Subject: Gantry robot for our rental cells

We rent out handling cells to packers and small assembly shops, for weeks or months at a time. Each cell needs a three-axis gantry robot that moves parts between flat trays. We expect to take 100 a year. The robots run two shifts in dry halls with some cardboard dust. They are set up by strangers, and nobody spares them.

The robot must carry 10 kg, gripper included, on a vertical tool face. The usable stroke is at least 550 mm across, 400 mm front to back and 230 mm up and down. It moves at 1 m/s level and 0.5 m/s vertically, and returns to a point within 0.2 mm. Trays and fixtures up to 80 mm high stay on the table beneath it.

It bolts to our table, a 20 mm steel plate that we drill and tap to your drawing. In any position it must stay within 1,400 mm by 1,200 mm, tool aside, and below 850 mm, or it hits the fence and the roof. The table's lifting frame takes 80 kg of robot.

The cabinet stays as it is: 230 V, 16 A, for motors of 3 kW together. Its leads end in M12 plugs. The cell is fenced. After a stop signal at full speed the robot must halt before its end stops, and a power cut must not drop the load.

Our service man has hand tools and one hour. He must be able to take out wear play and slack without lifting an axis off the machine.

This is a mid-priced machine: cost matters, but a breakdown at a customer's costs us more. A machining shop with two fitters will build it. It will not pay for moulds, and any other special tool has to earn its cost in the first year.

**Design reasoning**

## What moves, and how hard it stops

I call front to back X, across Y and vertical Z. I estimate 2 kg for the Z carriage, 14 kg for the rest of the saddle and 32 kg for the bridge. With the payload, Z lifts 12 kg, Y moves 26 kg and X moves 58 kg. These masses are to be weighed on the first machine.

Stopping distance is v²/2a. X at 10 m/s² needs 50 mm, Y at 15 m/s² needs 33 mm, and Z from 0.5 m/s needs 8 mm. The limit switches therefore trip 75, 50 and 20 mm before the bumpers. On X, 55 mm would leave switch, controller and drive 5 ms to react, which is too short; 75 − 50 = 25 mm gives 25 ms.

Carriage, caps and stops take 210 mm of each axis. The profile lengths follow:

- X: 440 + 150 + 210 = 800 mm
- Y: 605 + 100 + 210 = 915 mm
- Z: 255 + 40 + 210 = 505 mm

## Two beams, and one module used five times

The shop has two fitters, so all axes share one module: two on the table, two as beams and one upright in front.

| Choice | Taken | Rejected | Why it loses |
|---|---|---|---|
| Bridge | two beams, 160 mm apart | one beam | its two guide shafts are 51 mm apart, so the column's tipping moment would load each of them 2 × 160/51 = 6.3 times as hard |
| Drive | toothed belt | ball screw, 20 mm lead | 1 m/s needs 3,000 rpm; a 13.5 mm core on simple bearings 800 mm apart whirls near 2,550 rpm. A thicker screw would run, but buys accuracy that 0.2 mm does not need |
| Guide | grooved rollers on 10 mm shafts | recirculating ball rails | their preload is set by the balls, so wear cannot be taken out on site |
| X drive | one motor and a cross shaft | a motor on each rail | a fourth servo with its drive and cables, only to save one shaft and two couplings, and the cabinet has to stay as it is |

The column's lower end, with its screw heads, is 95.5 mm above the table. It clears an 80 mm tray, and passes 5 mm over the rails' stop blocks.

## Only X has a reducer

The pulley has 26 teeth of 5 mm, so 130 mm a turn and a pitch radius of 20.7 mm. All three servos are alike but for Z's brake: 1 kW, 4 Nm, 2,500 rpm, with a heavy rotor of 3.9 kg cm². I keep the load's inertia below 30 times the rotor's.

- **Y, direct:** 26 kg × (0.0207 m)² is 29 times the rotor. That is too close to 30 to pass on estimated masses, with pulleys, belts and rollers left out. With the rotor, which counts as 0.9 kg more, stopping takes 26.9 × 15 = 404 N, against a 450 N peak, which is as tight. If the weighed saddle breaks either limit, it must get lighter or Y needs a reducer too.
- **X, direct,** would be 64 times the rotor. A 5:1 planetary reducer divides that by 25. Full speed is 1,000/130 × 60 × 5 = 2,308 rpm. Through the reducer the rotor counts as 0.00039 × 5² / 0.0207² = 23 kg more. Work at 5 m/s² therefore takes 81 × 5 = 405 N of 550 N rated, and the stop takes 810 N of 1,180 N peak.
- **Z, direct:** the load hangs with 12 × 9.81 × 0.0207 = 2.44 Nm, or 61% of rated torque. The brake holds 5 Nm.

The X servo lies above the cross shaft. A 1:1 belt with 36-tooth pulleys, 120 mm apart, brings its torque down to the left rail.

## Keeping the bridge square

The 15 mm cross shaft is 556 mm long. Peak torque is 1,180 × 0.0207 = 24 Nm. On the 12 mm round left beside a keyway that gives 71 MPa, against a shear yield near 200 MPa; at work it is 13 MPa, which leaves room for the notch. The keyed couplings bear 40 Nm. At 5 m/s², with the saddle at the far rail, that rail's share is 4.4 Nm, which twists the shaft by 0.13 mm at the belt. This goes away at standstill.

An upright of bare 15 mm plate, 140 mm wide, would bend 0.4 mm at the beams' middle height (210 N at 252 mm). Two gussets behind each plate stop that, and also join it to its base. The beams rest on dowels in the uprights, which set them level.

## Taking out play and slack in place

Each carriage has six rollers. Two turn on fixed studs and four on sleeves that are 0.4 mm eccentric. A sleeve is turned by its hexagon and locked from the same side.

Each belt end is held by nine teeth in a clamp. Two set screws in a steel bar push the clamp inward by up to 4 mm. Their key goes in through holes in the carriage's end cap. Felt wipers clean the shafts.

## Pieces and how they are made

There are 500 modules a year, so 500 carriages and 1,000 end housings. That is enough to consider an extrusion die, but no moulds are used.

| Family | Material | Process, and what it asks of the shape |
|---|---|---|
| Profiles | 6063-T6 | extruded with open lips; guide shafts laid in, lips rolled down; ends milled square |
| Carriages, feet, socket angles, tray strut | 6063-T6 | extruded, so one constant section; carriages then milled |
| Housings, stop blocks, covers, clamps, adapters, drive plates | 6061-T6 | milled; pockets with round corners, reached from few sides |
| Uprights, bases, gussets | 6061-T6 | milled from flat plate, gussets laser-cut first; screwed, so no welding distortion |
| Bearing caps, pulley flanges | 6061-T6 | turned, drilled |
| Pulleys | 6061-T6 | hobbed from round bar; grooves only 0.05 mm wider than the belt's teeth |
| Pulley shafts, studs, sleeves | C45 | turned; bearing journals ground |
| Tension bars | C45 | sawn flat bar, drilled |
| Guide shafts, cross shaft | hardened shaft steel | sawn, chamfered; keyways milled in the cross shaft |
| Tray, chain brackets, belt cover | 5052-H32 | laser-cut and bent |
| Switch flags | DC01 | laser-cut and bent |
| Carriage caps, bumpers, wipers | acetal, NBR, felt | cut from sheet |

Servos, reducer, couplings, belts, bearings, rollers, cable chains, switches and connectors are bought.

## Cables that unplug

A wide chain beside the left rail carries the Y and Z cables, and a narrow one behind the upper beam carries those of Z. Every device has a plug. The motor, encoder and switch cables end in M12 sockets on two angles on the table, where the cabinet's leads plug in. All three axes have the same sockets, so strangers can swap the leads: sockets and leads still need marks. Earth leads join the left rail, both chain brackets and the tray.

## Assembly and service

1. Lay in the guide shafts, roll the lips and load the slot nuts.
2. Slide on the carriage, set its eccentrics, fit housings and pulleys, then thread and tension the belt.
3. Bolt down the left rail, add the cross shaft, then set the right rail parallel.
4. Fit the X drive, uprights and beams, and square the bridge by the X belt clamps. The coupling between the Y beams has no keys, so their carriages can be set in line.
5. Fit the Y drive. Hang the column on two dowels, then fit its drive, the chains and the cables.

Pulleys and bearings come out sideways through the housings, with the profile left in place.

## Check against the brief

| Target | Result | Verdict |
|---|---|---|
| Stroke 550 × 400 × 230 mm | 605 × 440 × 255 mm between switches | met |
| 1 m/s level, 0.5 m/s vertical | 2,308 rpm at most, of 2,500 | met |
| 10 kg payload | motor torques suffice on X and Z, on Y only if the weighed mass allows; roller life not proven | to be tested |
| 0.2 mm repeatability | tooth play 0.05 mm; on X the short belt's play (0.07 mm) and the reducer's (0.06 mm if it has 10 arcmin) come on top, 0.18 mm in all | to be tested; the reducer's order must limit its play |
| 80 mm trays | 95.5 mm under the column | met |
| 1,400 × 1,200 mm in any position | about 1,190 × 1,025 mm | met |
| Height 850 mm | about 770 mm, at the Z motor's plugs | met |
| 80 kg | 61 to 70 kg, estimated | to be weighed |
| Bolted to the 20 mm table | 16 M6 and 6 M5 screws, at most 12 mm deep | hole drawing to be made |
| 230 V, motors of 3 kW | 3 × 1 kW | met |
| Halt before the end stops | X has 25 mm to spare, Y 17 mm and Z 12 mm, which 25, 17 and 23 ms of delay use up; the delay is not timed | to be tested |
| Load held in a power cut | 5 Nm brake holds 2.44 Nm; how far a moving load sinks before it closes is not measured | to be tested |
| Play and slack taken out in place | eccentrics and set screws; the hour is not timed | to be tested |
| Cardboard dust | felt wipers only, no bellows | to be tested |
| Mid price, tools earned in a year | the machine, its extrusion dies and the tool that rolls the lips | not costed; due before any tool is ordered |

These weak spots stay open:

- The X rollers take the bridge's pitching moment, 58 × 5 × 0.29 = 84 Nm at work, on rollers 104 mm apart. The saddle and payload hang about 0.2 m ahead of them, which adds 26 × 9.81 × 0.2 = 51 Nm. X is therefore held to 5 m/s² except when stopping, which takes 219 Nm in all. The rollers' life must be worked out from their maker's axial ratings before release.
- The bumpers are plain rubber. They do not absorb a full-speed hit after a second failure. Shock absorbers must be chosen, on X for ½ × 81 × 1² = 41 J.
- The Z motor stands 15 mm ahead of the tool face, so a wide tool has to stay below it. The buyer has yet to say whether his grippers do.
- The belt cover is open at its ends and relies on the fence. Its ends must be closed.

On the first machine, the delay from switch to braking must be timed on all three axes. This does not hold up the drawings, but no robot goes to a customer before it.

design.py (build123d, millimetres) builds the pieces and their assembly, and ends with product, the parts list, where each made piece names the folder of its shop programs. Its other words: bodies: what moves as one, the first standing still; joins: how the copies of a body hold; joints: a tree, each at 0 in the pose drawn; stops: copies that meet at the end of a range; couples: gears, screws, belts and cables; cables: drawn only; order: each copy with the way it comes from, and how far; show: about six seconds of the product at work; stands: false if it is held, hung or bolted down; mounted: what a wall, door or bench holds; slings: cloth or cord fast to two bodies; yearly: how many are made in a year; spec: the ratings, loads, sizes and flows of such a product; drives: what moves each axis; tools: tool points with their payload; tolerances: datums, sizes and fits that matter, by piece. Part 1 of 3:

FILE: design.py
"""Three-axis belt gantry of five roller-guided modules: two rails (X), two beams (Y) and a column (Z)."""

import math
from collections import defaultdict
from functools import cache

from build123d import *


# ---- Layout. The rails run along y, the beams along x; heights count from the table, into which the screws go up to 12 deep.
TABLE = Pos(0, 0, 12)
RAIL_X, RAIL_Y, LIFT = 360, -120, 10
BEAM_Z = (276, 436)
COLUMN_X, COLUMN_Z = -160, 427
LENGTH = {"X": 800, "Y": 915, "Z": 505}
TOOL_Z = 322
FOOT_Y = (-384, 210)

# ---- Threads: pitch, tap drill, clearance hole, counterbore.
PITCH = {3: 0.5, 4: 0.7, 5: 0.8, 6: 1, 8: 1.25, 10: 1.5, 12: 1}
CORE = {3: 2.5, 4: 3.3, 5: 4.2, 6: 5, 8: 6.8, 10: 8.5}
CLEAR = {3: 3.4, 4: 4.5, 5: 5.5, 6: 6.6, 8: 8.4, 12: 12.2}
SINK = {3: 6.5, 4: 8, 5: 9.5, 6: 11}
TAP_RUNOUT = 3  # pitches drilled beyond a blind thread
LEAD_IN, REAM_STOCK = 0.5, 0.2
DOWEL_D, DOWEL_DEEP, DOWEL_GRIP, DOWEL_PLAY = 5, 8, 0.02, 0.02  # ISO 2338: pressed into one piece, and a slip fit in the other

# ---- Module. In its own frame x runs along it, y across, z up from the profile's back.
PROFILE_W, PROFILE_H, BODY_H, CHANNEL_H, WALL = 60, 63.4, 44, 58, 2
SLOT_GAP, SLOT_LIP, SLOT_W, SLOT_DEEP = 8.2, 2.5, 14, 9
SIDE_SLOT_Z, BACK_SLOT_Y = 20, 14
PORTS = [(y, z) for y in (-11, 11) for z in (35.5, 52.5)]
PORT_THREAD = 16
END_DOWEL_Y, END_DOWEL_Z, CORE_D = 25.5, 8, 4.2  # two cored holes, reamed at each end for the housing's dowels
END_DOWELS = [(j * END_DOWEL_Y, END_DOWEL_Z) for j in (-1, 1)]
ROD_D, ROD_Y, ROD_Z, ROD_GRIP, ROD_SHORT = 10, 25.5, 57, 0.04, 1
LIP_ROOT, LIP_OPEN, LIP_ANGLE, SEAT_PLAY = 4, 0.8, 17, 0.06  # as extruded the upper lips stand open; the shafts are laid in under them, and they are rolled down
NECK_Y, LIP_Y, CHANNEL_Y = 23, (27.6, 27), 18.6
AXIS_X, AXIS_Z = 35, 44

# Belt and pulley: AT5, 130 mm a turn.
BELT_PITCH, BELT_W, BELT_BACK, CORD_OFFSET = 5, 32, 1.5, 0.6
TOOTH, FLANK_PLAY = (3.6, 2.5, 1.2), 0.05  # AT5 tooth: width at the land, width at the tip, depth
GROOVE = (TOOTH[0] + FLANK_PLAY, TOOTH[1] + FLANK_PLAY, TOOTH[2])  # a close gap, for positioning; the tooth's tip bears on its floor
PULLEY_TEETH, PULLEY_W = 26, 34  # its flanges keep the belt off the sides of its ways
PULLEY_R = PULLEY_TEETH * BELT_PITCH / math.tau - CORD_OFFSET
FLANGE_D, FLANGE_T, FLANGE_HUB_D, FLANGE_HUB_T, FLANGE_BORE = 45, 2.5, 21, 3.4, 18.1
SHAFT_D, SEAT_D, SEAT_L, SHAFT_END, SHAFT_OUT, SLIP = 15, 18, 41, 33, 78, 0.02
KEYS = {6: (28, 3.5, 2.8), 5: (20, 3, 2.3)}  # DIN 6885 by width: length, depth in the shaft, depth in the hub
OUTER_KEY_Z = 65
BEARING_D, BEARING_W, BEARING_PLAY, JOURNAL_GRIP = 35, 11, 0.02, 0.005  # ball bearing 6202, tight on a journal of k5 and sliding in a seat of H7

# End housing, from the profile's end outward.
HOUSING_L, HOUSING_W, HOUSING_H, NOSE_X, NOSE_H = 70, 68, 80, 50, 73
STOP_L, STOP_Z, STOP_R, STOP_IN_W, STOP_IN_H = 14, (46, 80.5), 1.5, 61.8, PROFILE_H + 0.7
STOP_HOLES, STOP_SINK, STOP_THREAD = [(-27, 74), (27, 74)], 5, 9
FRONT_WALL, ROOM_Z, ROOM_R = 6, (5, 69), 8.5
BELT_WAY_W, BELT_WAY_H, BELT_WAY_Z, CORNER_R = 36, 8, (24, 64), 3.2
BORE_D, RECESS_D, RECESS_DEEP, CAP_CIRCLE, CAP_THREAD = 46, 66, 5, 56, 11
CAP_HOLES = [(CAP_CIRCLE / 2 * math.cos(a), CAP_CIRCLE / 2 * math.sin(a)) for a in (0, math.tau / 3, -math.tau / 3)]
RIB_Y, RIB_D, RIB_DEEP, RIB_FROM = [4.5 * k for k in range(-3, 4)], 3, 0.9, 30
PANEL_FROM, PANEL_W, PANEL_DEEP = 25, 36, 0.3
COVER_T, COVER_H, COVER_R, COVER_EDGE, COVER_SINK, COVER_THREAD = 7, 73, 4, 2, 3, 10
COVER_HOLES = [(y, z) for y in (-25.5, 25.5) for z in (12, 62)]
COVER_RIB_FROM, BADGE_Z, BADGE = 44, 25, (36, 14, 0.5)
BUMPER, BUMPER_SEAT, BUMPER_Z, BUMPER_SUNK = (40, 7, 5), (40.4, 7.4), 75, 2
CAP_D, CAP_OPEN, CAP_RAISED_T, CAP_MOUTH, CAP_FIT, END_PLAY = 65.8, 30, 11, 38, 0.03, 0.15
CAP_SPIGOT = HOUSING_W / 2 - RECESS_DEEP - SEAT_L / 2

# Carriage. Its face stands above the stop blocks and the housings, so that a tool's plate passes over them.
CAR_L, CAR_W, CAR_Z0, CAR_Z1, CAR_EDGE = 168, 134, 42, 82, 1
TUNNEL_W, TUNNEL_Z = 63, PROFILE_H + 1
FLUTE_Y, FLUTE_W, FLUTE_DEEP = [5 * k - 17.5 for k in range(8)], 2, 0.7
ROLLER_D, ROLLER_W, ROLLER_BORE, ROLLER_RACE, ROLLER_REACH, ROLLER_PLAY = 35, 15.9, 12, 18, 20.65, 0.03  # track roller LFR5201-10
ROLLER_X, ROLLER_Y = 52, ROD_Y + ROLLER_REACH + ROLLER_PLAY
ROLLER_TOP = ROD_Z + ROLLER_W / 2
FIXED_ROLLERS = [(x, ROLLER_Y) for x in (-ROLLER_X, ROLLER_X)]
SET_ROLLERS = [(0, ROLLER_Y)] + [(x, -ROLLER_Y) for x in (-ROLLER_X, 0, ROLLER_X)]
NEST_D, NEST_Z, BOSS_D, LOCK_D, LOCK_DEEP, ECCENTRIC = 37, 67, 17, 17, 10, 0.4
STUD_HEAD_D, STUD_HEAD_T, STUD_FLATS, STUD_JOURNAL, STUD_NECK, STUD_THREAD = 17, 6, 15, 15.5, (7.8, 3), 14
SLEEVE_PILOT_D, SLEEVE_PILOT_L, LOCK_NUT, LOCK_NUT_SHANK = 11, 5, (15, 5.5), (11.05, 1.8)  # the eccentric's pilot and its nut share one reamed hole
SLEEVE_TIP = STUD_JOURNAL + SLEEVE_PILOT_L
BASE_HOLES, FOOT_HOLES, CORNER_HOLES, FACE_THREAD = (26, 46), (47, 30), (67, 55), 14
FACE_HOLES = [(i * x, j * y) for x, y in (BASE_HOLES, FOOT_HOLES, CORNER_HOLES) for i in (-1, 1) for j in (-1, 1)]
SIDE_HOLE_Z, SIDE_THREAD = 72, 8
DOWEL_X, DOWEL_Y = END_DOWEL_Y, 33
DOWELS = [(i * DOWEL_X, i * DOWEL_Y) for i in (-1, 1)]
CLAMP_X, CLAMP_Y, CLAMP_L, CLAMP_W, CLAMP_TAKE_UP, CLAMP_SINK = 70, 25, 15, 59, 4, 5
SLOT_X, BRIDGE_Y = CLAMP_X - CLAMP_TAKE_UP / 2, CLAMP_X - CLAMP_TAKE_UP - 3.5  # at full take-up the key to the front clamp still passes the upright
LAND_Z = round(AXIS_Z + PULLEY_R, 1)
BELT_TUNNEL_Z = LAND_Z + BELT_BACK
# Belt clamp: a toothed jaw and a plate, screwed together along both sides of the belt, which they squeeze
JAW_Z, EAR_Z, STIRRUP_W, STIRRUP_IN, EAR_R, EAR_BLEND = 58.7, (64.2, 72.5), 36.2, 33, 3.5, 5.2
JAW_TIP, JAW_GROOVES, JAW_GROOVE, GROOVE_R = -43, [BELT_PITCH * k for k in range(-8, 1)], (3.8, 1.3), 1.6
JAW_RELIEF = (7, JAW_GROOVE[0] + 4)  # middle and length of the last gap, which runs out at the heel
WING_W, WING_Z, WING_END, WING_R, WING_SINK, PAD_W, BELT_SQUEEZE = 51, (68.7, 72.2), -11, 3.2, 1.8, 32.4, 0.15
WING_SCREWS = [(x, j * 21.3) for x in (-38, -15.5) for j in (-1, 1)]
POCKET_X, POCKET_W, POCKET_R, EAR_POCKET_X, EAR_POCKET_W = 17, 52, 5.2, 54, 14  # open at the carriage's end, where the clamp slides in
BAR, BAR_Z, BAR_SCREW_Y, BAR_SINK_D, BAR_THREAD, BAR_SEAT = (84, 12, 6), 72, 35.5, 9.2, 11, (92, 13)  # flat steel across the pocket's mouth
TENSION_HOLES, TENSION_L = [(-22, 70), (22, 70)], 10  # a full diameter stays in its thread over the whole take-up
CAR_CAP_T, CAR_CAP_HOLE, CAR_CAP_THREAD = 4, (52, 70), 8
WIPER_Y, WIPER_H, WIPER_T, WIPER_R, WIPER_DEEP, WIPER_PRESS = (28.1, 38.1), 12, 3, 2.2, 2.5, 0.3
TRAVEL = {axis: length / 2 - STOP_L - BUMPER[2] + BUMPER_SUNK - CAR_L / 2 - CAR_CAP_T for axis, length in LENGTH.items()}
OFFSET = {"X": BRIDGE_Y - RAIL_Y, "Y": -COLUMN_X, "Z": TOOL_Z - COLUMN_Z}  # carriage from the module's middle

# Feet.
FOOT_IN, FOOT_OUT, FOOT_LEG, FOOT_H = 18, 60, 8, 30
FEET = {"Foot": (90, 37, (37, 50)), "Column foot": (CAR_W, 55, FOOT_HOLES[::-1])}  # length, slot screws, base screws
COLUMN_DOWEL_L = 24  # two dowels in the upper Y carriage pass through its feet into the column's back, and set its height and plumb
COLUMN_DOWELS = [(BEAM_Z[1] - COLUMN_Z - y, x) for x, y in DOWELS]
COLUMN_DOWEL_DEEP = COLUMN_DOWEL_L - DOWEL_DEEP - LIFT + 1

# ---- Uprights.
DECK_Z = LIFT + CAR_Z1
UPRIGHT_W, UPRIGHT_H, UPRIGHT_T = 140, 414, 15
BASE_L, BASE_T = 135, 12
GUSSET_X, GUSSET_T, GUSSET_L, GUSSET_H, GUSSET_HEEL, GUSSET_TOP, GUSSET_THREAD = 35, 10, 130, 271, 61, 30, 13
GUSSET_Z, GUSSET_Y = (147, 236, 325), (55, 120)
BEAM_SCREW_X, BEAM_SINK, GUSSET_SINK, BASE_SINK = 56, 3, 5.5, 6
BASE_SCREWS = [(j * y, BRIDGE_Y + x) for x, y in ((-BASE_HOLES[0], BASE_HOLES[1]), BASE_HOLES, CORNER_HOLES) for j in (-1, 1)]
BASE_DOWELS = [(-y, BRIDGE_Y + x) for x, y in DOWELS]
LEDGE_DOWELS = [(0, z - (PROFILE_W + DOWEL_D) / 2) for z in BEAM_Z]  # the beams rest on them, level and parallel
KEY_HOLES, KEY_HOLE_D = [(j * CLAMP_Y, BRIDGE_Y + SLOT_X) for j in (-1, 1)], 9  # for the key to the rear belt clamp

# ---- Drives. Servo flange 80: pilot 70, four M6 on a 90 circle, shaft 19 x 35.
SERVO_W, SERVO_L, SERVO_FLANGE_T, SERVO_PILOT, SERVO_CIRCLE, SERVO_SHAFT = 80, 168, 12, 70, 90, (19, 35)
SERVO_FRAME_L, SERVO_BELL_L, SERVO_CAP_W, SERVO_CAP_D, SERVO_BUNG = 107, 126, 76, 84, (18, -138)
CAP_FLUTE_D, CAP_FLUTE_ANGLE = 4, 15
ROTOR_D, STACK_Z, AIR_GAP = 52, (-95, -28), 0.5  # a high-inertia rotor, for the direct drives
SERVO_PLUGS, PAD_Y, PLUG, PLUG_NOSE, PLUG_SCREW_X, PLUG_SINK = {"Motor": (9, -116), "Encoder": (-9, -148)}, 41, (22, 20, 13), (8, 12, 3.5), 7.5, 2
SERVO_HOLES = [(i * SERVO_CIRCLE / 8**0.5, j * SERVO_CIRCLE / 8**0.5) for i in (-1, 1) for j in (-1, 1)]
ADAPTER_L, ADAPTER_W, ADAPTER_R, ADAPTER_BORE, ADAPTER_FLOOR, ADAPTER_HOLE, ADAPTER_SPIGOT = 84, 70, 20, 50, 8, 22, 2
STAR_T, STAR_TIP, STAR_ROOT, PILOT_DEEP, PILOT_PLAY = 8, 6, 6, 3.5, 0.04
SPIGOT_D = CAP_OPEN - PILOT_PLAY
STAR_HOLES = [(SERVO_CIRCLE / 2 * math.cos(k * math.pi / 4), SERVO_CIRCLE / 2 * math.sin(k * math.pi / 4)) for k in range(8)]
WINDOW_X, WINDOW_W, WINDOW_Z, WINDOW_R, WINDOW_DEEP = -6, 22, (10, 72), 5.5, 21
Z_SERVO_TURN = -120
MOTOR_COUPLING, SHAFT_COUPLING, COUPLING_GAP = (40, 50), (46, 42), 4
HUB_SCREW, SUN_SCREW, SUN_SCREW_Z = (5, 14, 6, 16), (4, 12.7, 4, 10), -60  # thread, from the axis, seat from the slit, length
CROSS_SHAFT_L = 2 * (RAIL_X - SHAFT_OUT - COUPLING_GAP)
CROSS_KEY_Z = CROSS_SHAFT_L / 2 - SHAFT_OUT + OUTER_KEY_Z
# Reducer output: pilot 60, four M6 on a 70 circle, shaft 20.
REDUCER_RATIO, REDUCER_L, REDUCER_PILOT, REDUCER_CIRCLE, REDUCER_CLEAR, REDUCER_SHAFT = 5, 72, 60, 70, 6.4, (20, 52)
REDUCER_HOLES = [(i * REDUCER_CIRCLE / 8**0.5, j * REDUCER_CIRCLE / 8**0.5) for i in (-1, 1) for j in (-1, 1)]
TRANSFER_C, TRANSFER_TEETH, TRANSFER_BELT_W, TRANSFER_W, TRANSFER_Z = 120, 36, 25, 30, 64
TRANSFER_R = TRANSFER_TEETH * BELT_PITCH / math.tau - CORD_OFFSET
RIM_D, RIM_T, RIM_SEAT, RIM_GRIP, RIM_EDGE = 62, 2, 48, 0.09, 0.3
PLATE_W, PLATE_T, PLATE_TOP, PLATE_HOLE, TAKE_UP = 76, 12, 168, 26, 8
SLIDE_T, SLIDE_BELOW, LUG_W, LUG_GAP, LUG_T = 8, 40, 30, 6, 10
GUARD_T, GUARD_OUT, GUARD_WING, GUARD_WING_Z, GUARD_SCREWS, GUARD_THREAD = 3, 85, (10, 110), 1, (25, 70), 8
VENT_HUB, VENT_N, VENT_R, VENT_D = 20, 12, (17, 28), (4, 8)

# ---- Cable chains: pitch, width, height, links below, in the bend and above, degrees a link, end link.
X_CHAIN, Y_CHAIN = (30, 90, 38, 15, 6, 10, 25, 36), (20, 56, 27, 28, 9, 15, 18, 40)
X_CHAIN_AT, Y_CHAIN_AT = (-483, 165, 0), (-390, 69, 480)
CHAIN_SIDE, CHAIN_BAR, CHAIN_END_T, CHAIN_LATCH = 5, 3, 5, (7, 9, 0.8)  # the wide chain's bars open at two latches: diameter, from the cheek, depth
X_CHEEK_SCREWS, Y_CHEEK_SCREWS = [(-27, -9), (-27, 9)], [(-32, -4), (-8, -4)]
COMB_TOOTH, COMB_PITCH = (9, 5, 2.5), 12  # the cables are tied to the end links' combs
X_END_HOLES, Y_END_HOLES = [(-24, -12), (-24, 12)], [(-26, -8), (-26, 8)]
BRACKET_T, BRACKET_R = 5, 8
X_BRACKET_Z, X_BRACKET_Y, X_BRACKET_OUT, X_BRACKET_DROP = 204, (18, 125), -528, 32
X_BRACKET_SCREWS = [(y, X_BRACKET_Z - 21) for y in (60, 105)]
Y_BRACKET_Z, Y_BRACKET_X, Y_BRACKET_Y, Y_BRACKET_HOLE = 611, (-170, -98), (-79, -27, 100), 5
STRUT, STRUT_Z, STRUT_SLOT, STRUT_BORE = 20, 490, (6.2, 1.8, 11, 6.5), 4.2
TRAY_L, TRAY_T, TRAY_W, TRAY_H, TRAY_SCREWS, TRAY_ACCESS = 2 * RAIL_X + UPRIGHT_W, 2, 66, 24, (-350, -120, 120, 350), 8
TRAY_SLITS, TRAY_SLIT = (-410, -310, 310, 410), (10, 3)

# ---- Switches, sockets and earth studs
SWITCH = (18, 12, 3, 33)  # length, thickness, from and to in height
STUB_Y, STUB_L, TEE_H, TEE_L = -10.5, 6, 13, 16  # the switch's M8 connector, and the tee plug on it
# Overrun: from the vane's edge over a limit switch's middle to the bumper. From full speed X stops in 50 mm on its ramp of 10 m/s2, Y in 33 and Z in 9 on theirs of 15.
HOME, OVERRUN = {"X": 140, "Y": -340, "Z": -71}, {"X": 75, "Y": 50, "Z": 20}
FLAG_T, FLAG_X, VANE_X, VANE_Y, FLAG_Z, FLAG_KNEE = 2, (-84, 8), -101, 33, (34.2, 77), 44
VANE_L = max(OVERRUN.values()) + 9  # still over the switch when the bumper is flat
BLOCK_W, BLOCK_T, BLOCK_FOOT, BLOCK_H, BLOCK_SCREWS = 90, 4, 25, {1: 30, 2: 50}, [(-38, 15), (38, 15)]  # of angle; heights by rows of sockets
SOCKET_Z, SOCKET_BOOT, SOCKET_NUT = (14, 35), 24, (17, 3)
SOCKETS = {1: [("Switch", -18, 0), ("Motor", 6, 0), ("Encoder", 30, 0)],  # kind, x and row: neighbours stand 24 apart, for the plugs' nuts
           2: [("Switch", 30, 0), ("Encoder", 18, 1), ("Motor", 6, 0), ("Switch", -6, 1), ("Motor", -18, 0), ("Encoder", -30, 1)]}
BLOCK_AT, BLOCK_STUD = {1: (-240, 230), 2: (X_CHAIN_AT[0], 228)}, {1: (-37, 14), 2: (37, 38)}
LUG_RING, LUG_REACH, LUG_BARREL = (12, 1), 10, (6, 12)
X_BRACKET_STUD, Y_BRACKET_STUD, TRAY_TAB, RAIL_STUD_X = (-424, 105), (-110, 0), (22, 16), 255


# ---------------------------------------------------------------- features

DOWN, UP = (Align.CENTER, Align.CENTER, Align.MAX), (Align.CENTER, Align.CENTER, Align.MIN)


def side(origin, x, normal):
    return Plane(origin=origin, x_dir=x, z_dir=normal)


def bore(plane, points, d, depth):
    """Round holes from a face inward."""
    with Locations(*[plane.location * Pos(*p) for p in points]):
        Cylinder(d / 2, depth, align=DOWN, mode=Mode.SUBTRACT)


def tapped(plane, points, m, depth, through=False):
    bore(plane, points, m, depth)
    if not through:
        bore(plane, points, CORE[m], depth + TAP_RUNOUT * PITCH[m])


def sunk(plane, points, m, sink, depth):
    bore(plane, points, SINK[m], sink)
    bore(plane, points, CLEAR[m], depth)


def reamed(plane, points, d, depth):
    bore(plane, points, d, depth)
    bore(plane, points, round(d - REAM_STOCK, 1), depth + 1)


def lead_in(plane, d, at=(0, 0)):
    with Locations(plane.location * Pos(*at)):
        Cone(d / 2, d / 2 + LEAD_IN, LEAD_IN, align=DOWN, mode=Mode.SUBTRACT)


def recess(plane, points, size, r, depth):
    """Pockets with round corners, from a face inward."""
    with BuildSketch(plane) as outline:
        with Locations(*points):
            SlotOverall(max(size), min(size), rotation=90 * (size[1] > size[0])) if 2 * r >= min(size) else RectangleRounded(*size, r)
    extrude(outline.sketch, amount=depth, dir=-plane.z_dir, mode=Mode.SUBTRACT)


def turned(outline):
    """Half a section (radius, z), to revolve about z."""
    with BuildSketch(Plane.XZ) as half:
        Polygon(*outline, align=None)
    return half.sketch


def mirrored(half):
    return half + [(-a, b) for a, b in reversed(half) if a]


def corner_at(sketch, points):
    return [v for v in sketch.vertices() if any(math.dist((v.X, v.Y), p) < 1e-4 for p in points)]


def pitch_line(s, span, teeth, depth, aside=0):
    """The point at s along a belt over two equal pulleys, depth under its land, and aside from there at that depth."""
    wrap, r = teeth * BELT_PITCH / 2, teeth * BELT_PITCH / math.tau - CORD_OFFSET - depth
    lap, s = divmod(s, span + wrap)
    more, s = divmod(min(s, span) + math.pi * r * max(s - span, 0) / wrap + aside, span + math.pi * r)
    turn, way = max(s - span, 0) / r, (-1) ** int(lap + more)
    return way * (min(s, span) - span / 2 + r * math.sin(turn)), way * r * math.cos(turn)


def toothed(span, teeth, form, first):
    land, tip, deep = form
    corners = ((-land / 2, 0), (-tip / 2, deep), (tip / 2, deep), (land / 2, 0))
    return [pitch_line(first + k * BELT_PITCH, span, teeth, d, s) for k in range(round(2 * span / BELT_PITCH) + teeth) for s, d in corners][::-1]


# ---------------------------------------------------------------- module


@cache
def profile_section(extruded=False):
    """With its lips rolled down on the shafts, or still open as it is extruded."""
    lift, seat = (LIP_OPEN, ROD_D + SEAT_PLAY) if extruded else (0, ROD_D - ROD_GRIP)
    half, top = PROFILE_W / 2, CHANNEL_H - WALL
    (port_y, low), (_, high) = PORTS[2:]
    boss, chamber = 4.6, half - SLOT_DEEP - WALL
    slot = mirrored([(SLOT_GAP / 2, 0), (SLOT_GAP / 2, SLOT_LIP), (SLOT_W / 2, SLOT_LIP), (SLOT_W / 2, SLOT_DEEP)])
    with BuildSketch() as section:
        Polygon(*mirrored([(half - 1, 0), (half, 1), (half, BODY_H - 1), (half - 1, BODY_H), (NECK_Y, BODY_H), (NECK_Y, 47.5), (LIP_Y[0], 50), (LIP_Y[0], ROD_Z),
                           (LIP_Y[1], ROD_Z), (LIP_Y[1], PROFILE_H + lift), (ROD_Y - LIP_ROOT, PROFILE_H), (CHANNEL_Y + 1, PROFILE_H), (CHANNEL_Y, PROFILE_H - 1), (CHANNEL_Y, CHANNEL_H)]), align=None)
        with Locations((-ROD_Y, ROD_Z), (ROD_Y, ROD_Z)):
            Circle(seat / 2, mode=Mode.SUBTRACT)
        for way in (-1, 1) if extruded else ():
            with Locations(Pos(way * ROD_Y, ROD_Z) * Rot(0, 0, 90 - way * (90 - LIP_ANGLE))):
                Rectangle(ROD_D / 2, seat, align=(Align.MIN, Align.CENTER), mode=Mode.SUBTRACT)
        with Locations((-BACK_SLOT_Y, 0), (BACK_SLOT_Y, 0), Pos(half, SIDE_SLOT_Z) * Rot(0, 0, 90), Pos(-half, SIDE_SLOT_Z) * Rot(0, 0, -90)):
            Polygon(*slot, align=None, mode=Mode.SUBTRACT)
        # The returning span's own chamber, and the hollow with the screw ports
        Polygon(*mirrored([(boss, WALL), (boss, SLOT_DEEP + WALL), (chamber, SLOT_DEEP + WALL), (chamber, 29)]), align=None, mode=Mode.SUBTRACT)
        Polygon(*mirrored([(port_y - boss, 31), (port_y - boss, 39), (port_y + boss, 39), (port_y + boss, 31), (chamber + WALL, 31), (chamber + WALL, 29), (half - WALL, 29),
                           (half - WALL, BODY_H - WALL), (NECK_Y - WALL, BODY_H - WALL), (NECK_Y - WALL, 49), (port_y - boss, 49), (port_y - boss, top)]), align=None, mode=Mode.SUBTRACT)
        with Locations(*END_DOWELS):
            Circle(CORE_D / 2, mode=Mode.SUBTRACT)
        with Locations(*PORTS):
            Circle(CORE[6] / 2, mode=Mode.SUBTRACT)
        with Locations((-port_y, (low + high) / 2), (port_y, (low + high) / 2)):
            Rectangle(CORE[6] / 2, high - low, mode=Mode.SUBTRACT)
    return section.sketch


PROFILE_BACK = side((0, 0, 0), (1, 0, 0), (0, 0, -1))
BACK_DOWELS = [(x, -y) for x, y in COLUMN_DOWELS]


def make_profile(axis, extruded=False):
    with BuildPart() as profile:
        extrude(Plane.YZ * profile_section(extruded), amount=LENGTH[axis] / 2, both=True)
        for way in (-1, 1):
            end = side((way * LENGTH[axis] / 2, 0, 0), (0, way, 0), (way, 0, 0))
            tapped(end, PORTS, 6, PORT_THREAD, through=True)
            reamed(end, END_DOWELS, DOWEL_D + DOWEL_PLAY, DOWEL_DEEP + 1)
        if axis == "Z":
            reamed(PROFILE_BACK, BACK_DOWELS, DOWEL_D + DOWEL_PLAY, COLUMN_DOWEL_DEEP)
    return profile.part


def make_guide_shaft(axis):
    with BuildPart() as shaft:
        Cylinder(ROD_D / 2, LENGTH[axis] - ROD_SHORT)
        chamfer(shaft.edges().filter_by(GeomType.CIRCLE), 2 * LEAD_IN)
    return shaft.part


def make_belt(span, teeth, width, first):
    back = SlotCenterToCenter(span, 2 * (pitch_line(0, span, teeth, 0)[1] + BELT_BACK)).wire()
    with BuildPart() as belt:
        extrude(Pos(0, 0, -width / 2) * Face(back, [Wire.make_polygon(toothed(span, teeth, TOOTH, first))]), amount=width, dir=(0, 0, 1), clean=False)
    return belt.part


def make_module_belt(axis):
    span = LENGTH[axis] + 2 * AXIS_X
    return make_belt(span, PULLEY_TEETH, BELT_W, (span / 2 + OFFSET[axis]) % BELT_PITCH)


def stop_outline():
    with BuildSketch() as outline:
        with Locations((0, sum(STOP_Z) / 2)):
            Rectangle(HOUSING_W, STOP_Z[1] - STOP_Z[0])
        fillet(outline.vertices().group_by(Axis.Y)[-1], STOP_R)
    return outline.sketch


def stop_opening(low):
    """Over the profile and the belt, from the height low."""
    with BuildSketch() as opening:
        Polygon(*mirrored([(STOP_IN_W / 2, low), (STOP_IN_W / 2, STOP_IN_H), (BELT_WAY_W / 2, STOP_IN_H), (BELT_WAY_W / 2, BELT_WAY_Z[1] + BELT_WAY_H / 2)]), align=None)
        fillet([v for v in opening.vertices() if v.Y > low + 1 and (abs(v.X) > BELT_WAY_W / 2 + 1 or v.Y > STOP_IN_H + 1)], CORNER_R)
    return opening.sketch


def make_stop_block():
    """Straddles the profile's end, and carries the bumper that the carriage meets."""
    face = Plane.XY.offset(STOP_L)
    with BuildPart() as block:
        extrude(stop_outline(), amount=STOP_L)
        extrude(stop_opening(0), amount=STOP_L, dir=(0, 0, 1), mode=Mode.SUBTRACT)
        recess(face, [(0, BUMPER_Z)], BUMPER_SEAT, BUMPER_SEAT[1], BUMPER_SUNK)
        sunk(face, STOP_HOLES, 4, STOP_SINK, STOP_L)
    return block.part


NOSE_ANGLE = math.degrees(math.atan2(HOUSING_H - NOSE_H, HOUSING_L - NOSE_X))


def make_end_housing():
    front, back = side((0, 0, 0), (0, -1, 0), (-1, 0, 0)), side((HOUSING_L, 0, 0), (0, 1, 0), (1, 0, 0))
    rib_rise = RIB_D / 2 - RIB_DEEP
    with BuildPart() as housing:
        with BuildSketch(Plane.XZ):
            Polygon((0, 0), (HOUSING_L, 0), (HOUSING_L, NOSE_H), (NOSE_X, HOUSING_H), (0, HOUSING_H), align=None)
        extrude(amount=HOUSING_W / 2, both=True)
        # The pulley's room and the ways of the belt's two spans
        recess(back, [(0, sum(ROOM_Z) / 2)], (SEAT_L, ROOM_Z[1] - ROOM_Z[0]), ROOM_R, HOUSING_L - FRONT_WALL)
        recess(front, [(0, z) for z in BELT_WAY_Z], (BELT_WAY_W, BELT_WAY_H), CORNER_R, FRONT_WALL)
        tapped(front, STOP_HOLES, 4, STOP_THREAD)
        bore(front, PORTS, CLEAR[6], FRONT_WALL)
        reamed(front, END_DOWELS, DOWEL_D - DOWEL_GRIP, DOWEL_DEEP + 1)
        tapped(back, COVER_HOLES, 5, COVER_THREAD)
        for way in (-1, 1):
            cheek = side((AXIS_X, way * HOUSING_W / 2, AXIS_Z), (1, 0, 0), (0, way, 0))
            bore(cheek, [(0, 0)], RECESS_D, RECESS_DEEP)
            bore(cheek, [(0, 0)], BORE_D, HOUSING_W / 2)
            lead_in(cheek.offset(-RECESS_DEEP), BORE_D)
            tapped(cheek.offset(-RECESS_DEEP), CAP_HOLES, 5, CAP_THREAD)
        # Ribbed panel over the top and down the nose
        recess(Plane.XY.offset(HOUSING_H), [((PANEL_FROM + HOUSING_L) / 2, 0)], (HOUSING_L - PANEL_FROM, PANEL_W), CORNER_R, PANEL_DEEP)
        with Locations(*[Pos(RIB_FROM, y, HOUSING_H + rib_rise) * Rot(0, 90, 0) for y in RIB_Y]):
            add(rib_cutter(HOUSING_L - RIB_FROM), mode=Mode.SUBTRACT)
        with Locations(*[Pos(NOSE_X, y, HOUSING_H) * Rot(0, NOSE_ANGLE, 0) * Pos(0, 0, rib_rise) * Rot(0, 90, 0) for y in RIB_Y]):
            Cylinder(RIB_D / 2, HOUSING_L, mode=Mode.SUBTRACT)
    return housing.part


@cache
def rib_cutter(length):
    with BuildPart() as cutter:
        with BuildSketch(Plane.XZ) as half:
            Polygon((0, -RIB_D / 2), (RIB_D / 2, -RIB_D / 2), (RIB_D / 2, length), (0, length), align=None)
            fillet(corner_at(half, [(RIB_D / 2, -RIB_D / 2)]), RIB_D / 2 - 0.001)
        revolve(axis=Axis.Z)
    return cutter.part


def make_end_cover():
    face = Plane.XY.offset(COVER_T)
    with BuildPart() as cover:
        with BuildSketch():
            RectangleRounded(HOUSING_W, COVER_H, COVER_R, align=(Align.CENTER, Align.MIN))
        extrude(amount=COVER_T)
        chamfer(cover.edges().group_by(Axis.Z)[-1], COVER_EDGE)
        sunk(face, COVER_HOLES, 5, COVER_SINK, COVER_T)
        recess(face, [(0, BADGE_Z)], BADGE[:2], BADGE[1], BADGE[2])
        with Locations(*[Pos(y, COVER_RIB_FROM, COVER_T + RIB_D / 2 - RIB_DEEP) * Rot(-90, 0, 0) for y in RIB_Y]):
            add(rib_cutter(COVER_H), mode=Mode.SUBTRACT)
    return cover.part


def make_bumper():
    with BuildPart() as bumper:
        with BuildSketch():
            SlotOverall(*BUMPER[:2])
        extrude(amount=BUMPER[2])
    return bumper.part


def cap_outline(raised):
    """Outside from the spigot's end, and inside from the same end."""
    top, spigot, c = CAP_RAISED_T if raised else RECESS_DEEP, (BORE_D - CAP_FIT) / 2, LEAD_IN
    edge, lip, seat = 1.5 if raised else c, BEARING_W + END_PLAY - CAP_SPIGOT, (BEARING_D + BEARING_PLAY) / 2
    outside = [(spigot - c, -CAP_SPIGOT), (spigot, c - CAP_SPIGOT), (spigot, 0), (CAP_D / 2, 0), (CAP_D / 2, top - edge), (CAP_D / 2 - edge, top)]
    mouth = [(CAP_OPEN / 2, RECESS_DEEP), (CAP_MOUTH / 2, RECESS_DEEP), (CAP_MOUTH / 2, top - c), (CAP_MOUTH / 2 + c, top)] if raised else [(CAP_OPEN / 2, top - c), (CAP_OPEN / 2 + c, top)]
    return outside, [(seat + c, -CAP_SPIGOT), (seat, c - CAP_SPIGOT), (seat, lip), (CAP_OPEN / 2, lip), *mouth]


def make_bearing_cap(raised):
    outside, inside = cap_outline(raised)
    with BuildPart() as cap:
        revolve(turned(outside + inside[::-1]), axis=Axis.Z)
        bore(Plane.XY.offset(outside[-1][1]), CAP_HOLES, CLEAR[5], outside[-1][1])
    return cap.part


def shaft_outline(ends):
    """From one end to the other: pulley seat, bearing journals and, on a long end, the coupling seat."""
    journal, stub, seat, c = (SHAFT_D + JOURNAL_GRIP) / 2, (SHAFT_D - SLIP) / 2, (SEAT_D - SLIP) / 2, LEAD_IN
    inner = [(seat, SEAT_L / 2 - 0.3), (seat - 0.3, SEAT_L / 2), (journal, SEAT_L / 2), (journal, SHAFT_END - c)]
    short, long = inner + [(journal - c, SHAFT_END)], inner + [(stub, SHAFT_END), (stub, SHAFT_OUT - c), (stub - c, SHAFT_OUT)]
    low, high = (long if ends > k else short for k in (1, 0))
    return [(r, -z) for r, z in reversed(low)] + high


def shaft_keys(ends):
    """Width, shaft diameter and place of each keyway."""
    return [(6, SEAT_D, 0), (5, SHAFT_D, OUTER_KEY_Z), (5, SHAFT_D, -OUTER_KEY_Z)][: 1 + ends]


def keyway(width, d, z):
    recess(side((d / 2, 0, z), (0, 0, 1), (1, 0, 0)), [(0, 0)], (KEYS[width][0], width), width, KEYS[width][1])


def make_pulley_shaft(ends):
    outline = shaft_outline(ends)
    with BuildPart() as shaft:
        revolve(turned([(0, outline[0][1]), *outline, (0, outline[-1][1])]), axis=Axis.Z)
        for key in shaft_keys(ends):
            keyway(*key)
    return shaft.part


def keyed_bore(d, width, length):
    bore(Plane.XY.offset(length / 2), [(0, 0)], d, length)
    for way in (-1, 1):
        lead_in(side((0, 0, way * length / 2), (1, 0, 0), (0, 0, way)), d)
    Box(d / 2 + KEYS[width][2], width, length, align=(Align.MIN, Align.CENTER, Align.CENTER), mode=Mode.SUBTRACT)


def pulley_section(teeth):
    """Toothed bar, with a groove on the x axis."""
    return toothed(0, teeth, GROOVE, teeth * BELT_PITCH / 4)


def make_pulley():
    with BuildPart() as pulley:
        with BuildSketch():
            Polygon(*pulley_section(PULLEY_TEETH), align=None)
        extrude(amount=PULLEY_W / 2, both=True)
        keyed_bore(SEAT_D, 6, PULLEY_W)
    return pulley.part


def make_pulley_flange():
    with BuildPart() as flange:
        Cylinder(FLANGE_D / 2, FLANGE_T, align=UP)
        Cylinder(FLANGE_HUB_D / 2, FLANGE_HUB_T, align=UP)
        Hole(FLANGE_BORE / 2)
    return flange.part


@cache
def carriage_section(stock=0):
    """It is extruded with stock on its face and its underside, which are milled flat."""
    half, low, flute = CAR_W / 2, CAR_Z0 - stock, FLUTE_W / 2 * (1 + stock / FLUTE_DEEP)
    with BuildSketch() as section:
        Polygon(*mirrored([(BELT_WAY_W / 2, BELT_TUNNEL_Z), (BELT_WAY_W / 2, TUNNEL_Z), (TUNNEL_W / 2, TUNNEL_Z), (TUNNEL_W / 2, low), (half, low), (half, CAR_Z1 + stock)]), align=None)
        chamfer([v for v in section.vertices() if abs(v.X) > half - 1], CAR_EDGE + stock)
        with Locations(*[(y, CAR_Z1) for y in FLUTE_Y]):
            Polygon((-flute, stock), (0, -FLUTE_DEEP), (flute, stock), align=None, mode=Mode.SUBTRACT)
    return section.sketch


CLAMP_SLOTS = [(i * SLOT_X, j * CLAMP_Y) for i in (-1, 1) for j in (-1, 1)]
POCKET, EAR_POCKET = (CAR_L / 2 + POCKET_R + 1 - POCKET_X, POCKET_W), (CAR_L / 2 + EAR_R + 1 - EAR_POCKET_X, EAR_POCKET_W)
POCKETS = [(i * (POCKET_X + POCKET[0] / 2), 0) for i in (-1, 1)]
EAR_POCKETS = [(i * (EAR_POCKET_X + EAR_POCKET[0] / 2), j * (TUNNEL_W - EAR_POCKET_W) / 2) for i in (-1, 1) for j in (-1, 1)]
BAR_SCREWS = [(j * BAR_SCREW_Y, BAR_Z) for j in (-1, 1)]
NESTS, NEST = [(0, -ROLLER_Y), (0, ROLLER_Y)], (2 * ROLLER_X + NEST_D, NEST_D)
SIDE_HOLES = [(x, SIDE_HOLE_Z) for x in (-ROLLER_X, 0, ROLLER_X)]
CAR_CAP_HOLES = [(j * CAR_CAP_HOLE[0], CAR_CAP_HOLE[1]) for j in (-1, 1)]
WIPER_POCKETS, WIPER_POCKET = [(j * sum(WIPER_Y) / 2, ROD_Z) for j in (-1, 1)], (WIPER_Y[1] - WIPER_Y[0] + 0.2, WIPER_H + 0.2)


def make_carriage():
    face, under = Plane.XY.offset(CAR_Z1), side((0, 0, CAR_Z0), (1, 0, 0), (0, 0, -1))
    with BuildPart() as carriage:
        extrude(Plane.YZ * carriage_section(), amount=CAR_L / 2, both=True)
        # Roller nests, with a boss for each inner ring
        recess(under, NESTS, NEST, NEST_D, NEST_Z - CAR_Z0)
        with Locations(*[(x, y, ROLLER_TOP) for x, y in FIXED_ROLLERS + SET_ROLLERS]):
            Cylinder(BOSS_D / 2, NEST_Z - ROLLER_TOP, align=UP)
        tapped(face, FIXED_ROLLERS, 10, CAR_Z1 - ROLLER_TOP, through=True)
        bore(face, SET_ROLLERS, LOCK_D, LOCK_DEEP)
        bore(face, SET_ROLLERS, SLEEVE_PILOT_D, CAR_Z1 - ROLLER_TOP)
        tapped(face, FACE_HOLES, 6, FACE_THREAD)
        reamed(face, DOWELS, DOWEL_D - DOWEL_GRIP, DOWEL_DEEP + 1)
        # Belt clamps slide in their pockets, under slots for their screws
        recess(under, POCKETS, POCKET, POCKET_R, EAR_Z[1] - CAR_Z0)
        recess(under, EAR_POCKETS, EAR_POCKET, EAR_R, EAR_Z[1] - CAR_Z0)
        recess(face, CLAMP_SLOTS, (SINK[5] + CLAMP_TAKE_UP, SINK[5]), SINK[5], CLAMP_SINK)
        recess(face, CLAMP_SLOTS, (CLEAR[5] + CLAMP_TAKE_UP, CLEAR[5]), CLEAR[5], CAR_Z1 - EAR_Z[1])
        for way in (-1, 1):
            end = side((way * CAR_L / 2, 0, 0), (0, way, 0), (way, 0, 0))
            tapped(end, CAR_CAP_HOLES, 4, CAR_CAP_THREAD)
            recess(end, [(0, BAR_Z)], BAR_SEAT, CORNER_R, BAR[2])
            tapped(end.offset(-BAR[2]), BAR_SCREWS, 4, BAR_THREAD)
            recess(end, WIPER_POCKETS, WIPER_POCKET, WIPER_R, WIPER_DEEP)
            tapped(side((0, way * CAR_W / 2, 0), (-way, 0, 0), (0, way, 0)), SIDE_HOLES, 4, SIDE_THREAD)
    return carriage.part


def stud_outline(fixed):
    """From the head's outer face; the roller's lower face lies at z = 0."""
    journal, c = (ROLLER_BORE - SLIP) / 2, LEAD_IN
    outline = [(STUD_HEAD_D / 2, -STUD_HEAD_T), (STUD_HEAD_D / 2, 0), (journal, 0)]
    neck, tip = STUD_JOURNAL + STUD_NECK[1], STUD_JOURNAL + STUD_THREAD
    threaded = [(journal, STUD_JOURNAL - c), (journal - c, STUD_JOURNAL), (STUD_NECK[0] / 2, STUD_JOURNAL), (STUD_NECK[0] / 2, neck), (5, neck), (5, tip - 1), (4, tip)]
    return outline + (threaded if fixed else [(journal, STUD_JOURNAL)])


def stud_hexagon():
    """For a ring spanner, from behind the carriage."""
    with BuildSketch() as hexagon:
        RegularPolygon(STUD_FLATS / 2, 6, major_radius=False)
    return hexagon.sketch


def make_roller_stud(fixed):
    """The eccentric one turns on a pilot in the carriage, and is locked from its hexagon's side, which stays in reach on every axis."""
    outline = stud_outline(fixed)
    with BuildPart() as stud:
        revolve(turned([(0, -STUD_HEAD_T), *outline, (0, outline[-1][1])]), axis=Axis.Z)
        extrude(stud_hexagon(), amount=2 * outline[-1][1], both=True, mode=Mode.INTERSECT)
        if not fixed:
            with Locations((ECCENTRIC, 0, STUD_JOURNAL)):
                Cylinder((SLEEVE_PILOT_D - SLIP) / 2, SLEEVE_PILOT_L, align=UP)
            chamfer(stud.edges().group_by(Axis.Z)[-1], RIM_EDGE)
            bore(Plane.XY.offset(SLEEVE_TIP), [(ECCENTRIC, 0)], CLEAR[8], SLEEVE_TIP + STUD_HEAD_T)
    return stud.part


@cache
def jaw_outline():
    heel, wing, ear = CLAMP_L / 2, WING_W / 2, CLAMP_W / 2
    half = [(JAW_TIP, wing), (-heel - ear + wing, wing), (-heel, ear), (heel, ear)]
    with BuildSketch() as outline:
        Polygon(*[(x, -y) for x, y in half], *half[::-1], align=None)
        blends = corner_at(outline, [(half[1][0], j * wing) for j in (-1, 1)])
        fillet(blends, EAR_BLEND)
        fillet(corner_at(outline, [(x, j * y) for x, y in half for j in (-1, 1)]), EAR_R)
    return outline.sketch


def make_clamp_jaw():
    """A toothed channel under the belt, with a flange on each side for the plate and two ears for the carriage's screws."""
    heel, floor = CLAMP_L / 2, Plane.XY.offset(LAND_Z)
    with BuildPart() as jaw:
        extrude(Plane.XY.offset(EAR_Z[0]) * jaw_outline(), amount=EAR_Z[1] - EAR_Z[0], dir=(0, 0, 1))
        with Locations(((JAW_TIP + heel) / 2, 0, JAW_Z)):
            Box(heel - JAW_TIP, STIRRUP_W, EAR_Z[0] - JAW_Z, align=UP)
        with Locations((-heel, 0, WING_Z[0])):
            Box(-JAW_TIP, 2 * CLAMP_W, CLAMP_L, align=(Align.MAX, Align.CENTER, Align.MIN), mode=Mode.SUBTRACT)
        with Locations(floor):
            Box(-3 * JAW_TIP, STIRRUP_IN, CLAMP_L, align=UP, mode=Mode.SUBTRACT)
        recess(floor, [(x, 0) for x in JAW_GROOVES], (JAW_GROOVE[0], STIRRUP_IN), GROOVE_R, JAW_GROOVE[1])
        recess(floor, [(JAW_RELIEF[0], 0)], (JAW_RELIEF[1], STIRRUP_IN), GROOVE_R, JAW_GROOVE[1])
        tapped(Plane.XY.offset(WING_Z[0]), WING_SCREWS, 3, WING_Z[0] - EAR_Z[0], through=True)
        tapped(Plane.XY.offset(EAR_Z[1]), [(0, -CLAMP_Y), (0, CLAMP_Y)], 5, EAR_Z[1] - EAR_Z[0], through=True)
    return jaw.part


@cache
def clamp_plate_outline():
    half = [(JAW_TIP, WING_W / 2), (WING_END, WING_W / 2), (WING_END, PAD_W / 2), (CLAMP_L / 2, PAD_W / 2)]
    with BuildSketch() as outline:
        Polygon(*[(x, -y) for x, y in half], *half[::-1], align=None)
        fillet(corner_at(outline, [(x, j * y) for x, y in half[:3] for j in (-1, 1)]), WING_R)
    return outline.sketch


PAD_Z = BELT_TUNNEL_Z - BELT_SQUEEZE


def make_clamp_plate():
    """Its pad is pressed into the belt's back when its wings seat on the jaw."""
    with BuildPart() as plate:
        extrude(Plane.XY.offset(WING_Z[0]) * clamp_plate_outline(), amount=WING_Z[1] - WING_Z[0], dir=(0, 0, 1))
        with Locations(((JAW_TIP + CLAMP_L / 2) / 2, 0, PAD_Z)):
            Box(CLAMP_L / 2 - JAW_TIP, PAD_W, WING_Z[0] - PAD_Z, align=UP)
        sunk(Plane.XY.offset(WING_Z[1]), WING_SCREWS, 3, WING_SINK, WING_Z[1] - WING_Z[0])
    return plate.part


BAR_HOLES, BAR_THREADS = ([(y, z - BAR_Z) for y, z in holes] for holes in (BAR_SCREWS, TENSION_HOLES))


def make_tension_bar():
    """Closes the clamp's pocket; its two set screws push the clamp inward."""
    face = Plane.XY.offset(BAR[2] / 2)
    with BuildPart() as bar:
        Box(*BAR)
        with Locations(*[face.location * Pos(*p) for p in BAR_HOLES]):
            CounterSinkHole(CLEAR[4] / 2, BAR_SINK_D / 2, counter_sink_angle=90)
        tapped(face, BAR_THREADS, 5, BAR[2], through=True)
    return bar.part


def make_carriage_cap():
    half, tunnel = CAR_W / 2, TUNNEL_W / 2
    with BuildPart() as cap:
        with BuildSketch() as outline:
            Polygon(*mirrored([(BELT_WAY_W / 2, BELT_TUNNEL_Z + 1), (BELT_WAY_W / 2, TUNNEL_Z), (tunnel, TUNNEL_Z), (tunnel, CAR_Z0), (half, CAR_Z0), (half, CAR_Z1 - 0.5)]), align=None)
            fillet(outline.vertices(), 1)
        extrude(amount=CAR_CAP_T)
        bore(Plane.XY.offset(CAR_CAP_T), CAR_CAP_HOLES, CLEAR[4], CAR_CAP_T)
        bore(Plane.XY.offset(CAR_CAP_T), TENSION_HOLES, CLEAR[5], CAR_CAP_T)
    return cap.part


def make_wiper():
    with BuildPart() as wiper:
        with BuildSketch():
            with Locations((sum(WIPER_Y) / 2 - ROD_Y, 0)):
                RectangleRounded(WIPER_Y[1] - WIPER_Y[0], WIPER_H, WIPER_R)
            Circle(ROD_D / 2 - WIPER_PRESS, mode=Mode.SUBTRACT)
        extrude(amount=WIPER_T)
    return wiper.part


@cache
def foot_section():
    leg = PROFILE_W / 2 + FOOT_LEG
    with BuildSketch() as section:
        Polygon((FOOT_IN, -LIFT), (FOOT_OUT, -LIFT), (FOOT_OUT, 0), (leg, 0), (leg, FOOT_H), (PROFILE_W / 2, FOOT_H), (PROFILE_W / 2, 0), (FOOT_IN, 0), align=None)
        fillet(corner_at(section, [(FOOT_OUT, 0), (leg, 0), (leg, FOOT_H)]), 3)
    return section.sketch


def make_foot(kind):
    length, slot_x, (base_x, base_y) = FEET[kind]
    with BuildPart() as foot:
        extrude(Plane.YZ * foot_section(), amount=length / 2, both=True)
        bore(Plane.XY, [(-base_x, base_y), (base_x, base_y)], CLEAR[6], LIFT)
        bore(side((0, PROFILE_W / 2 + FOOT_LEG, 0), (-1, 0, 0), (0, 1, 0)), [(-slot_x, SIDE_SLOT_Z), (slot_x, SIDE_SLOT_Z)], CLEAR[6], FOOT_LEG)
        if kind == "Column foot":
            bore(Plane.XY, [(-DOWEL_Y, DOWEL_X)], CLEAR[5], LIFT)
    return foot.part


# ---------------------------------------------------------------- uprights

# The plate lies face up; its y is the height over the table.
GUSSET_SCREWS = [(i * GUSSET_X, z) for i in (-1, 1) for z in GUSSET_Z]
STRUT_SCREWS = [(i * GUSSET_X, STRUT_Z) for i in (-1, 1)]
BEAM_SCREWS = [(i * BEAM_SCREW_X, z + j * BACK_SLOT_Y) for z in BEAM_Z for i in (-1, 1) for j in (-1, 1)]
STRUT_SINK = 4.5


def make_upright():
    with BuildPart() as upright:
        with Locations((0, DECK_Z + UPRIGHT_H / 2)):
            Box(UPRIGHT_W, UPRIGHT_H, UPRIGHT_T, align=DOWN)
        sunk(Plane.XY, GUSSET_SCREWS, 5, GUSSET_SINK, UPRIGHT_T)
        sunk(Plane.XY, STRUT_SCREWS, 5, STRUT_SINK, UPRIGHT_T)
        reamed(Plane.XY, LEDGE_DOWELS, DOWEL_D - DOWEL_GRIP, DOWEL_DEEP + 1)
        sunk(side((0, 0, -UPRIGHT_T), (-1, 0, 0), (0, 0, -1)), BEAM_SCREWS, 6, BEAM_SINK, UPRIGHT_T)
    return upright.part


GUSSET_FEET = [(i * GUSSET_X, y) for i in (-1, 1) for y in GUSSET_Y]

def make_upright_base():
    with BuildPart() as base:
        with Locations((0, UPRIGHT_T + BASE_L / 2)):
            Box(UPRIGHT_W, BASE_L, BASE_T, align=UP)
        sunk(Plane.XY.offset(BASE_T), BASE_SCREWS, 6, BASE_SINK, BASE_T)
        bore(Plane.XY.offset(BASE_T), BASE_DOWELS, DOWEL_D + DOWEL_PLAY, BASE_T)
        bore(Plane.XY.offset(BASE_T), KEY_HOLES, KEY_HOLE_D, BASE_T)
        sunk(side((0, 0, 0), (-1, 0, 0), (0, 0, -1)), GUSSET_FEET, 5, GUSSET_SINK, BASE_T)
    return base.part


def gusset_outline():
    y, z = UPRIGHT_T, DECK_Z + BASE_T
    return [(y, z), (y + GUSSET_L, z), (y + GUSSET_L, z + GUSSET_HEEL), (y + GUSSET_TOP, z + GUSSET_H), (y, z + GUSSET_H)]


def make_gusset(chain):
    with BuildPart() as gusset:
        with BuildSketch():
            Polygon(*gusset_outline(), align=None)
        extrude(amount=GUSSET_T / 2, both=True)
        tapped(side((UPRIGHT_T, 0, 0), (0, 1, 0), (-1, 0, 0)), [(z, 0) for z in GUSSET_Z], 5, GUSSET_THREAD)
        tapped(side((0, DECK_Z + BASE_T, 0), (1, 0, 0), (0, -1, 0)), [(y, 0) for y in GUSSET_Y], 5, GUSSET_THREAD)
        if chain:
            tapped(Plane.XY.offset(GUSSET_T / 2), X_BRACKET_SCREWS, 5, GUSSET_T, through=True)
    return gusset.part


# ---------------------------------------------------------------- drives


@cache
def star_outline():
    across = SERVO_CIRCLE / 2**0.5 + 2 * STAR_TIP
    with BuildSketch() as star:
        for turn in (0, 45):
            RectangleRounded(across, across, STAR_TIP, rotation=turn)
        fillet([v for v in star.vertices() if math.hypot(v.X, v.Y) < SERVO_CIRCLE / 2], STAR_ROOT)
    return star.sketch


def make_motor_adapter():
    top = Plane.XY.offset(ADAPTER_L)
    with BuildPart() as adapter:
        with BuildSketch():
            RectangleRounded(ADAPTER_W, ADAPTER_W, ADAPTER_R)
        extrude(amount=ADAPTER_L - STAR_T)
        extrude(top * star_outline(), amount=STAR_T, dir=(0, 0, -1))
        Cylinder(SPIGOT_D / 2, ADAPTER_SPIGOT, align=DOWN)
        bore(top, [(0, 0)], SERVO_PILOT + PILOT_PLAY, PILOT_DEEP)
        lead_in(top, SERVO_PILOT + PILOT_PLAY)
        bore(top, [(0, 0)], ADAPTER_BORE, ADAPTER_L - ADAPTER_FLOOR)
        bore(top, [(0, 0)], ADAPTER_HOLE, ADAPTER_L + ADAPTER_SPIGOT)
        sunk(top, CAP_HOLES, 5, ADAPTER_L - ADAPTER_FLOOR, ADAPTER_L)
        tapped(top, STAR_HOLES, 6, STAR_T, through=True)
        recess(side((WINDOW_X, ADAPTER_W / 2, 0), (-1, 0, 0), (0, 1, 0)), [(0, sum(WINDOW_Z) / 2)], (WINDOW_W, WINDOW_Z[1] - WINDOW_Z[0]), WINDOW_R, WINDOW_DEEP)
    return adapter.part


# The transfer drive is drawn about the pulley shaft: y up, z outward from the housing's side.
PLATE_SLOTS = [(x, TRANSFER_C + y) for x, y in REDUCER_HOLES]
PLATE_SCREWS = [(-x, y) for x, y in CAP_HOLES]


def plate_outline():
    with BuildSketch() as outline:
        Rectangle(PLATE_W, PLATE_TOP, align=(Align.CENTER, Align.MIN))
        fillet(outline.vertices().group_by(Axis.Y)[-1], 8)
        Circle(PLATE_W / 2)
    return outline.sketch


def make_transfer_plate():
    face = Plane.XY.offset(PLATE_T)
    with BuildPart() as plate:
        extrude(plate_outline(), amount=PLATE_T)
        Cylinder(SPIGOT_D / 2, ADAPTER_SPIGOT, align=DOWN)  # in the bearing cap, against the belt's pull
        bore(face, [(0, 0)], ADAPTER_HOLE, PLATE_T + ADAPTER_SPIGOT)
        sunk(face, PLATE_SCREWS, 5, GUSSET_SINK, PLATE_T)
        recess(face, [(0, TRANSFER_C)], (PLATE_HOLE, PLATE_HOLE + TAKE_UP), PLATE_HOLE, PLATE_T)
        recess(face, PLATE_SLOTS, (SINK[6], SINK[6] + TAKE_UP), SINK[6], BASE_SINK)
        recess(face, PLATE_SLOTS, (CLEAR[6], CLEAR[6] + TAKE_UP), CLEAR[6], PLATE_T)
        for way in (-1, 1):
            tapped(side((way * PLATE_W / 2, 0, PLATE_T / 2), (0, 1, 0), (way, 0, 0)), [(y, 0) for y in GUARD_SCREWS], 4, GUARD_THREAD)
    return plate.part


LUG_Y = PLATE_TOP - TRANSFER_C + LUG_GAP


def slide_outline():
    with BuildSketch() as outline:
        Polygon(*mirrored([(PLATE_W / 2, -SLIDE_BELOW), (PLATE_W / 2, SLIDE_BELOW), (LUG_W / 2, LUG_Y + LUG_T)]), align=None)
        fillet(outline.vertices(), 4)
    return outline.sketch


def make_motor_plate():
    """Carries the reducer; the jack screw in its lug bears on the transfer plate and tensions the belt."""
    with BuildPart() as plate:
        extrude(slide_outline().moved(Pos(0, 0, -SLIDE_T)), amount=SLIDE_T + PLATE_T)
        with Locations((0, LUG_Y)):
            Box(2 * PLATE_W, 2 * PLATE_W, PLATE_T, align=(Align.CENTER, Align.MAX, Align.MIN), mode=Mode.SUBTRACT)
        bore(Plane.XY, [(0, 0)], REDUCER_PILOT + PILOT_PLAY, SLIDE_T)
        lead_in(side((0, 0, -SLIDE_T), (1, 0, 0), (0, 0, -1)), REDUCER_PILOT + PILOT_PLAY)
        bore(Plane.XY, REDUCER_HOLES, REDUCER_CLEAR, SLIDE_T)
        tapped(side((0, LUG_Y + LUG_T, PLATE_T / 2), (1, 0, 0), (0, 1, 0)), [(0, 0)], 6, LUG_T, through=True)
    return plate.part


def make_transfer_pulley(d):
    with BuildPart() as pulley:
        with BuildSketch():
            Polygon(*pulley_section(TRANSFER_TEETH), align=None)
        extrude(amount=TRANSFER_W / 2 - RIM_T, both=True)
        Cylinder((RIM_SEAT + RIM_GRIP) / 2, TRANSFER_W)
        chamfer([e for k in (0, -1) for e in pulley.edges().group_by(Axis.Z)[k]], RIM_EDGE)
        keyed_bore(d, 5 if d == SHAFT_D else 6, TRANSFER_W)
        tapped(side((0, TRANSFER_R, 0), (1, 0, 0), (0, 1, 0)), [(0, 0)], 5, TRANSFER_R, through=True)
    return pulley.part


def make_transfer_flange():
    with BuildPart() as flange:
        Cylinder(RIM_D / 2, RIM_T, align=UP)
        Hole(RIM_SEAT / 2)
    return flange.part


def bent_section(line, t, r=None):
    """Sheet of thickness t along a middle line of square corners, bent at an inside radius of r, or else t."""
    with BuildSketch() as section:
        with BuildLine():
            FilletPolyline(*line, radius=(r or t) + t / 2)
            offset(amount=t / 2, side=Side.BOTH, kind=Kind.INTERSECTION)
        make_face()
        for end, before in ((line[0], line[1]), (line[-1], line[-2])):
            with Locations(Pos(*end) * Rot(0, 0, math.degrees(math.atan2(end[1] - before[1], end[0] - before[0])))):
                Rectangle(t, 2 * t, align=(Align.MIN, Align.CENTER), mode=Mode.SUBTRACT)
    return section.sketch


@cache
def vent_outline():
    with BuildSketch() as vent:
        (r0, r1), (d0, d1) = VENT_R, VENT_D
        lean = math.asin((d1 - d0) / 2 / (r1 - r0))
        touch = [(r - d / 2 * math.sin(lean), d / 2 * math.cos(lean)) for r, d in zip(VENT_R, VENT_D)]
        Polygon(*[(x, -y) for x, y in touch], *touch[::-1], align=None)
        for r, d in zip(VENT_R, VENT_D):
            with Locations((r, 0)):
                Circle(d / 2)
    return vent.sketch


def guard_face():
    with BuildSketch() as face:
        with Locations((0, TRANSFER_C / 2)):
            SlotCenterToCenter(TRANSFER_C, PLATE_W - 2 * GUARD_T, rotation=90)
        with Locations((0, 0), (0, TRANSFER_C)):
            Circle(VENT_HUB / 2, mode=Mode.SUBTRACT)
            with PolarLocations(0, VENT_N):
                add(vent_outline(), mode=Mode.SUBTRACT)
    return face.sketch


def make_transfer_cover():
    half, face = PLATE_W / 2 + GUARD_T / 2, GUARD_OUT - HOUSING_W / 2
    with BuildPart() as cover:
        extrude(Plane.XY.offset(face) * guard_face(), amount=GUARD_T, dir=(0, 0, 1))
        for way in (-1, 1):
            wing = bent_section([(way * half, GUARD_WING_Z), (way * half, face + GUARD_T / 2), (way * (half - 2 * GUARD_T), face + GUARD_T / 2)], GUARD_T)
            extrude(Plane.XZ.offset(-GUARD_WING[0]) * wing, amount=GUARD_WING[1] - GUARD_WING[0], dir=(0, 1, 0))
        bore(side((PLATE_W, 0, PLATE_T / 2), (0, 1, 0), (1, 0, 0)), [(y, 0) for y in GUARD_SCREWS], CLEAR[4], 2 * PLATE_W)
    return cover.part


def make_cross_shaft():
    with BuildPart() as shaft:
        Cylinder(SHAFT_D / 2, CROSS_SHAFT_L)
        chamfer(shaft.edges().filter_by(GeomType.CIRCLE), LEAD_IN)
        for way in (-1, 1):
            keyway(5, SHAFT_D, way * CROSS_KEY_Z)
    return shaft.part
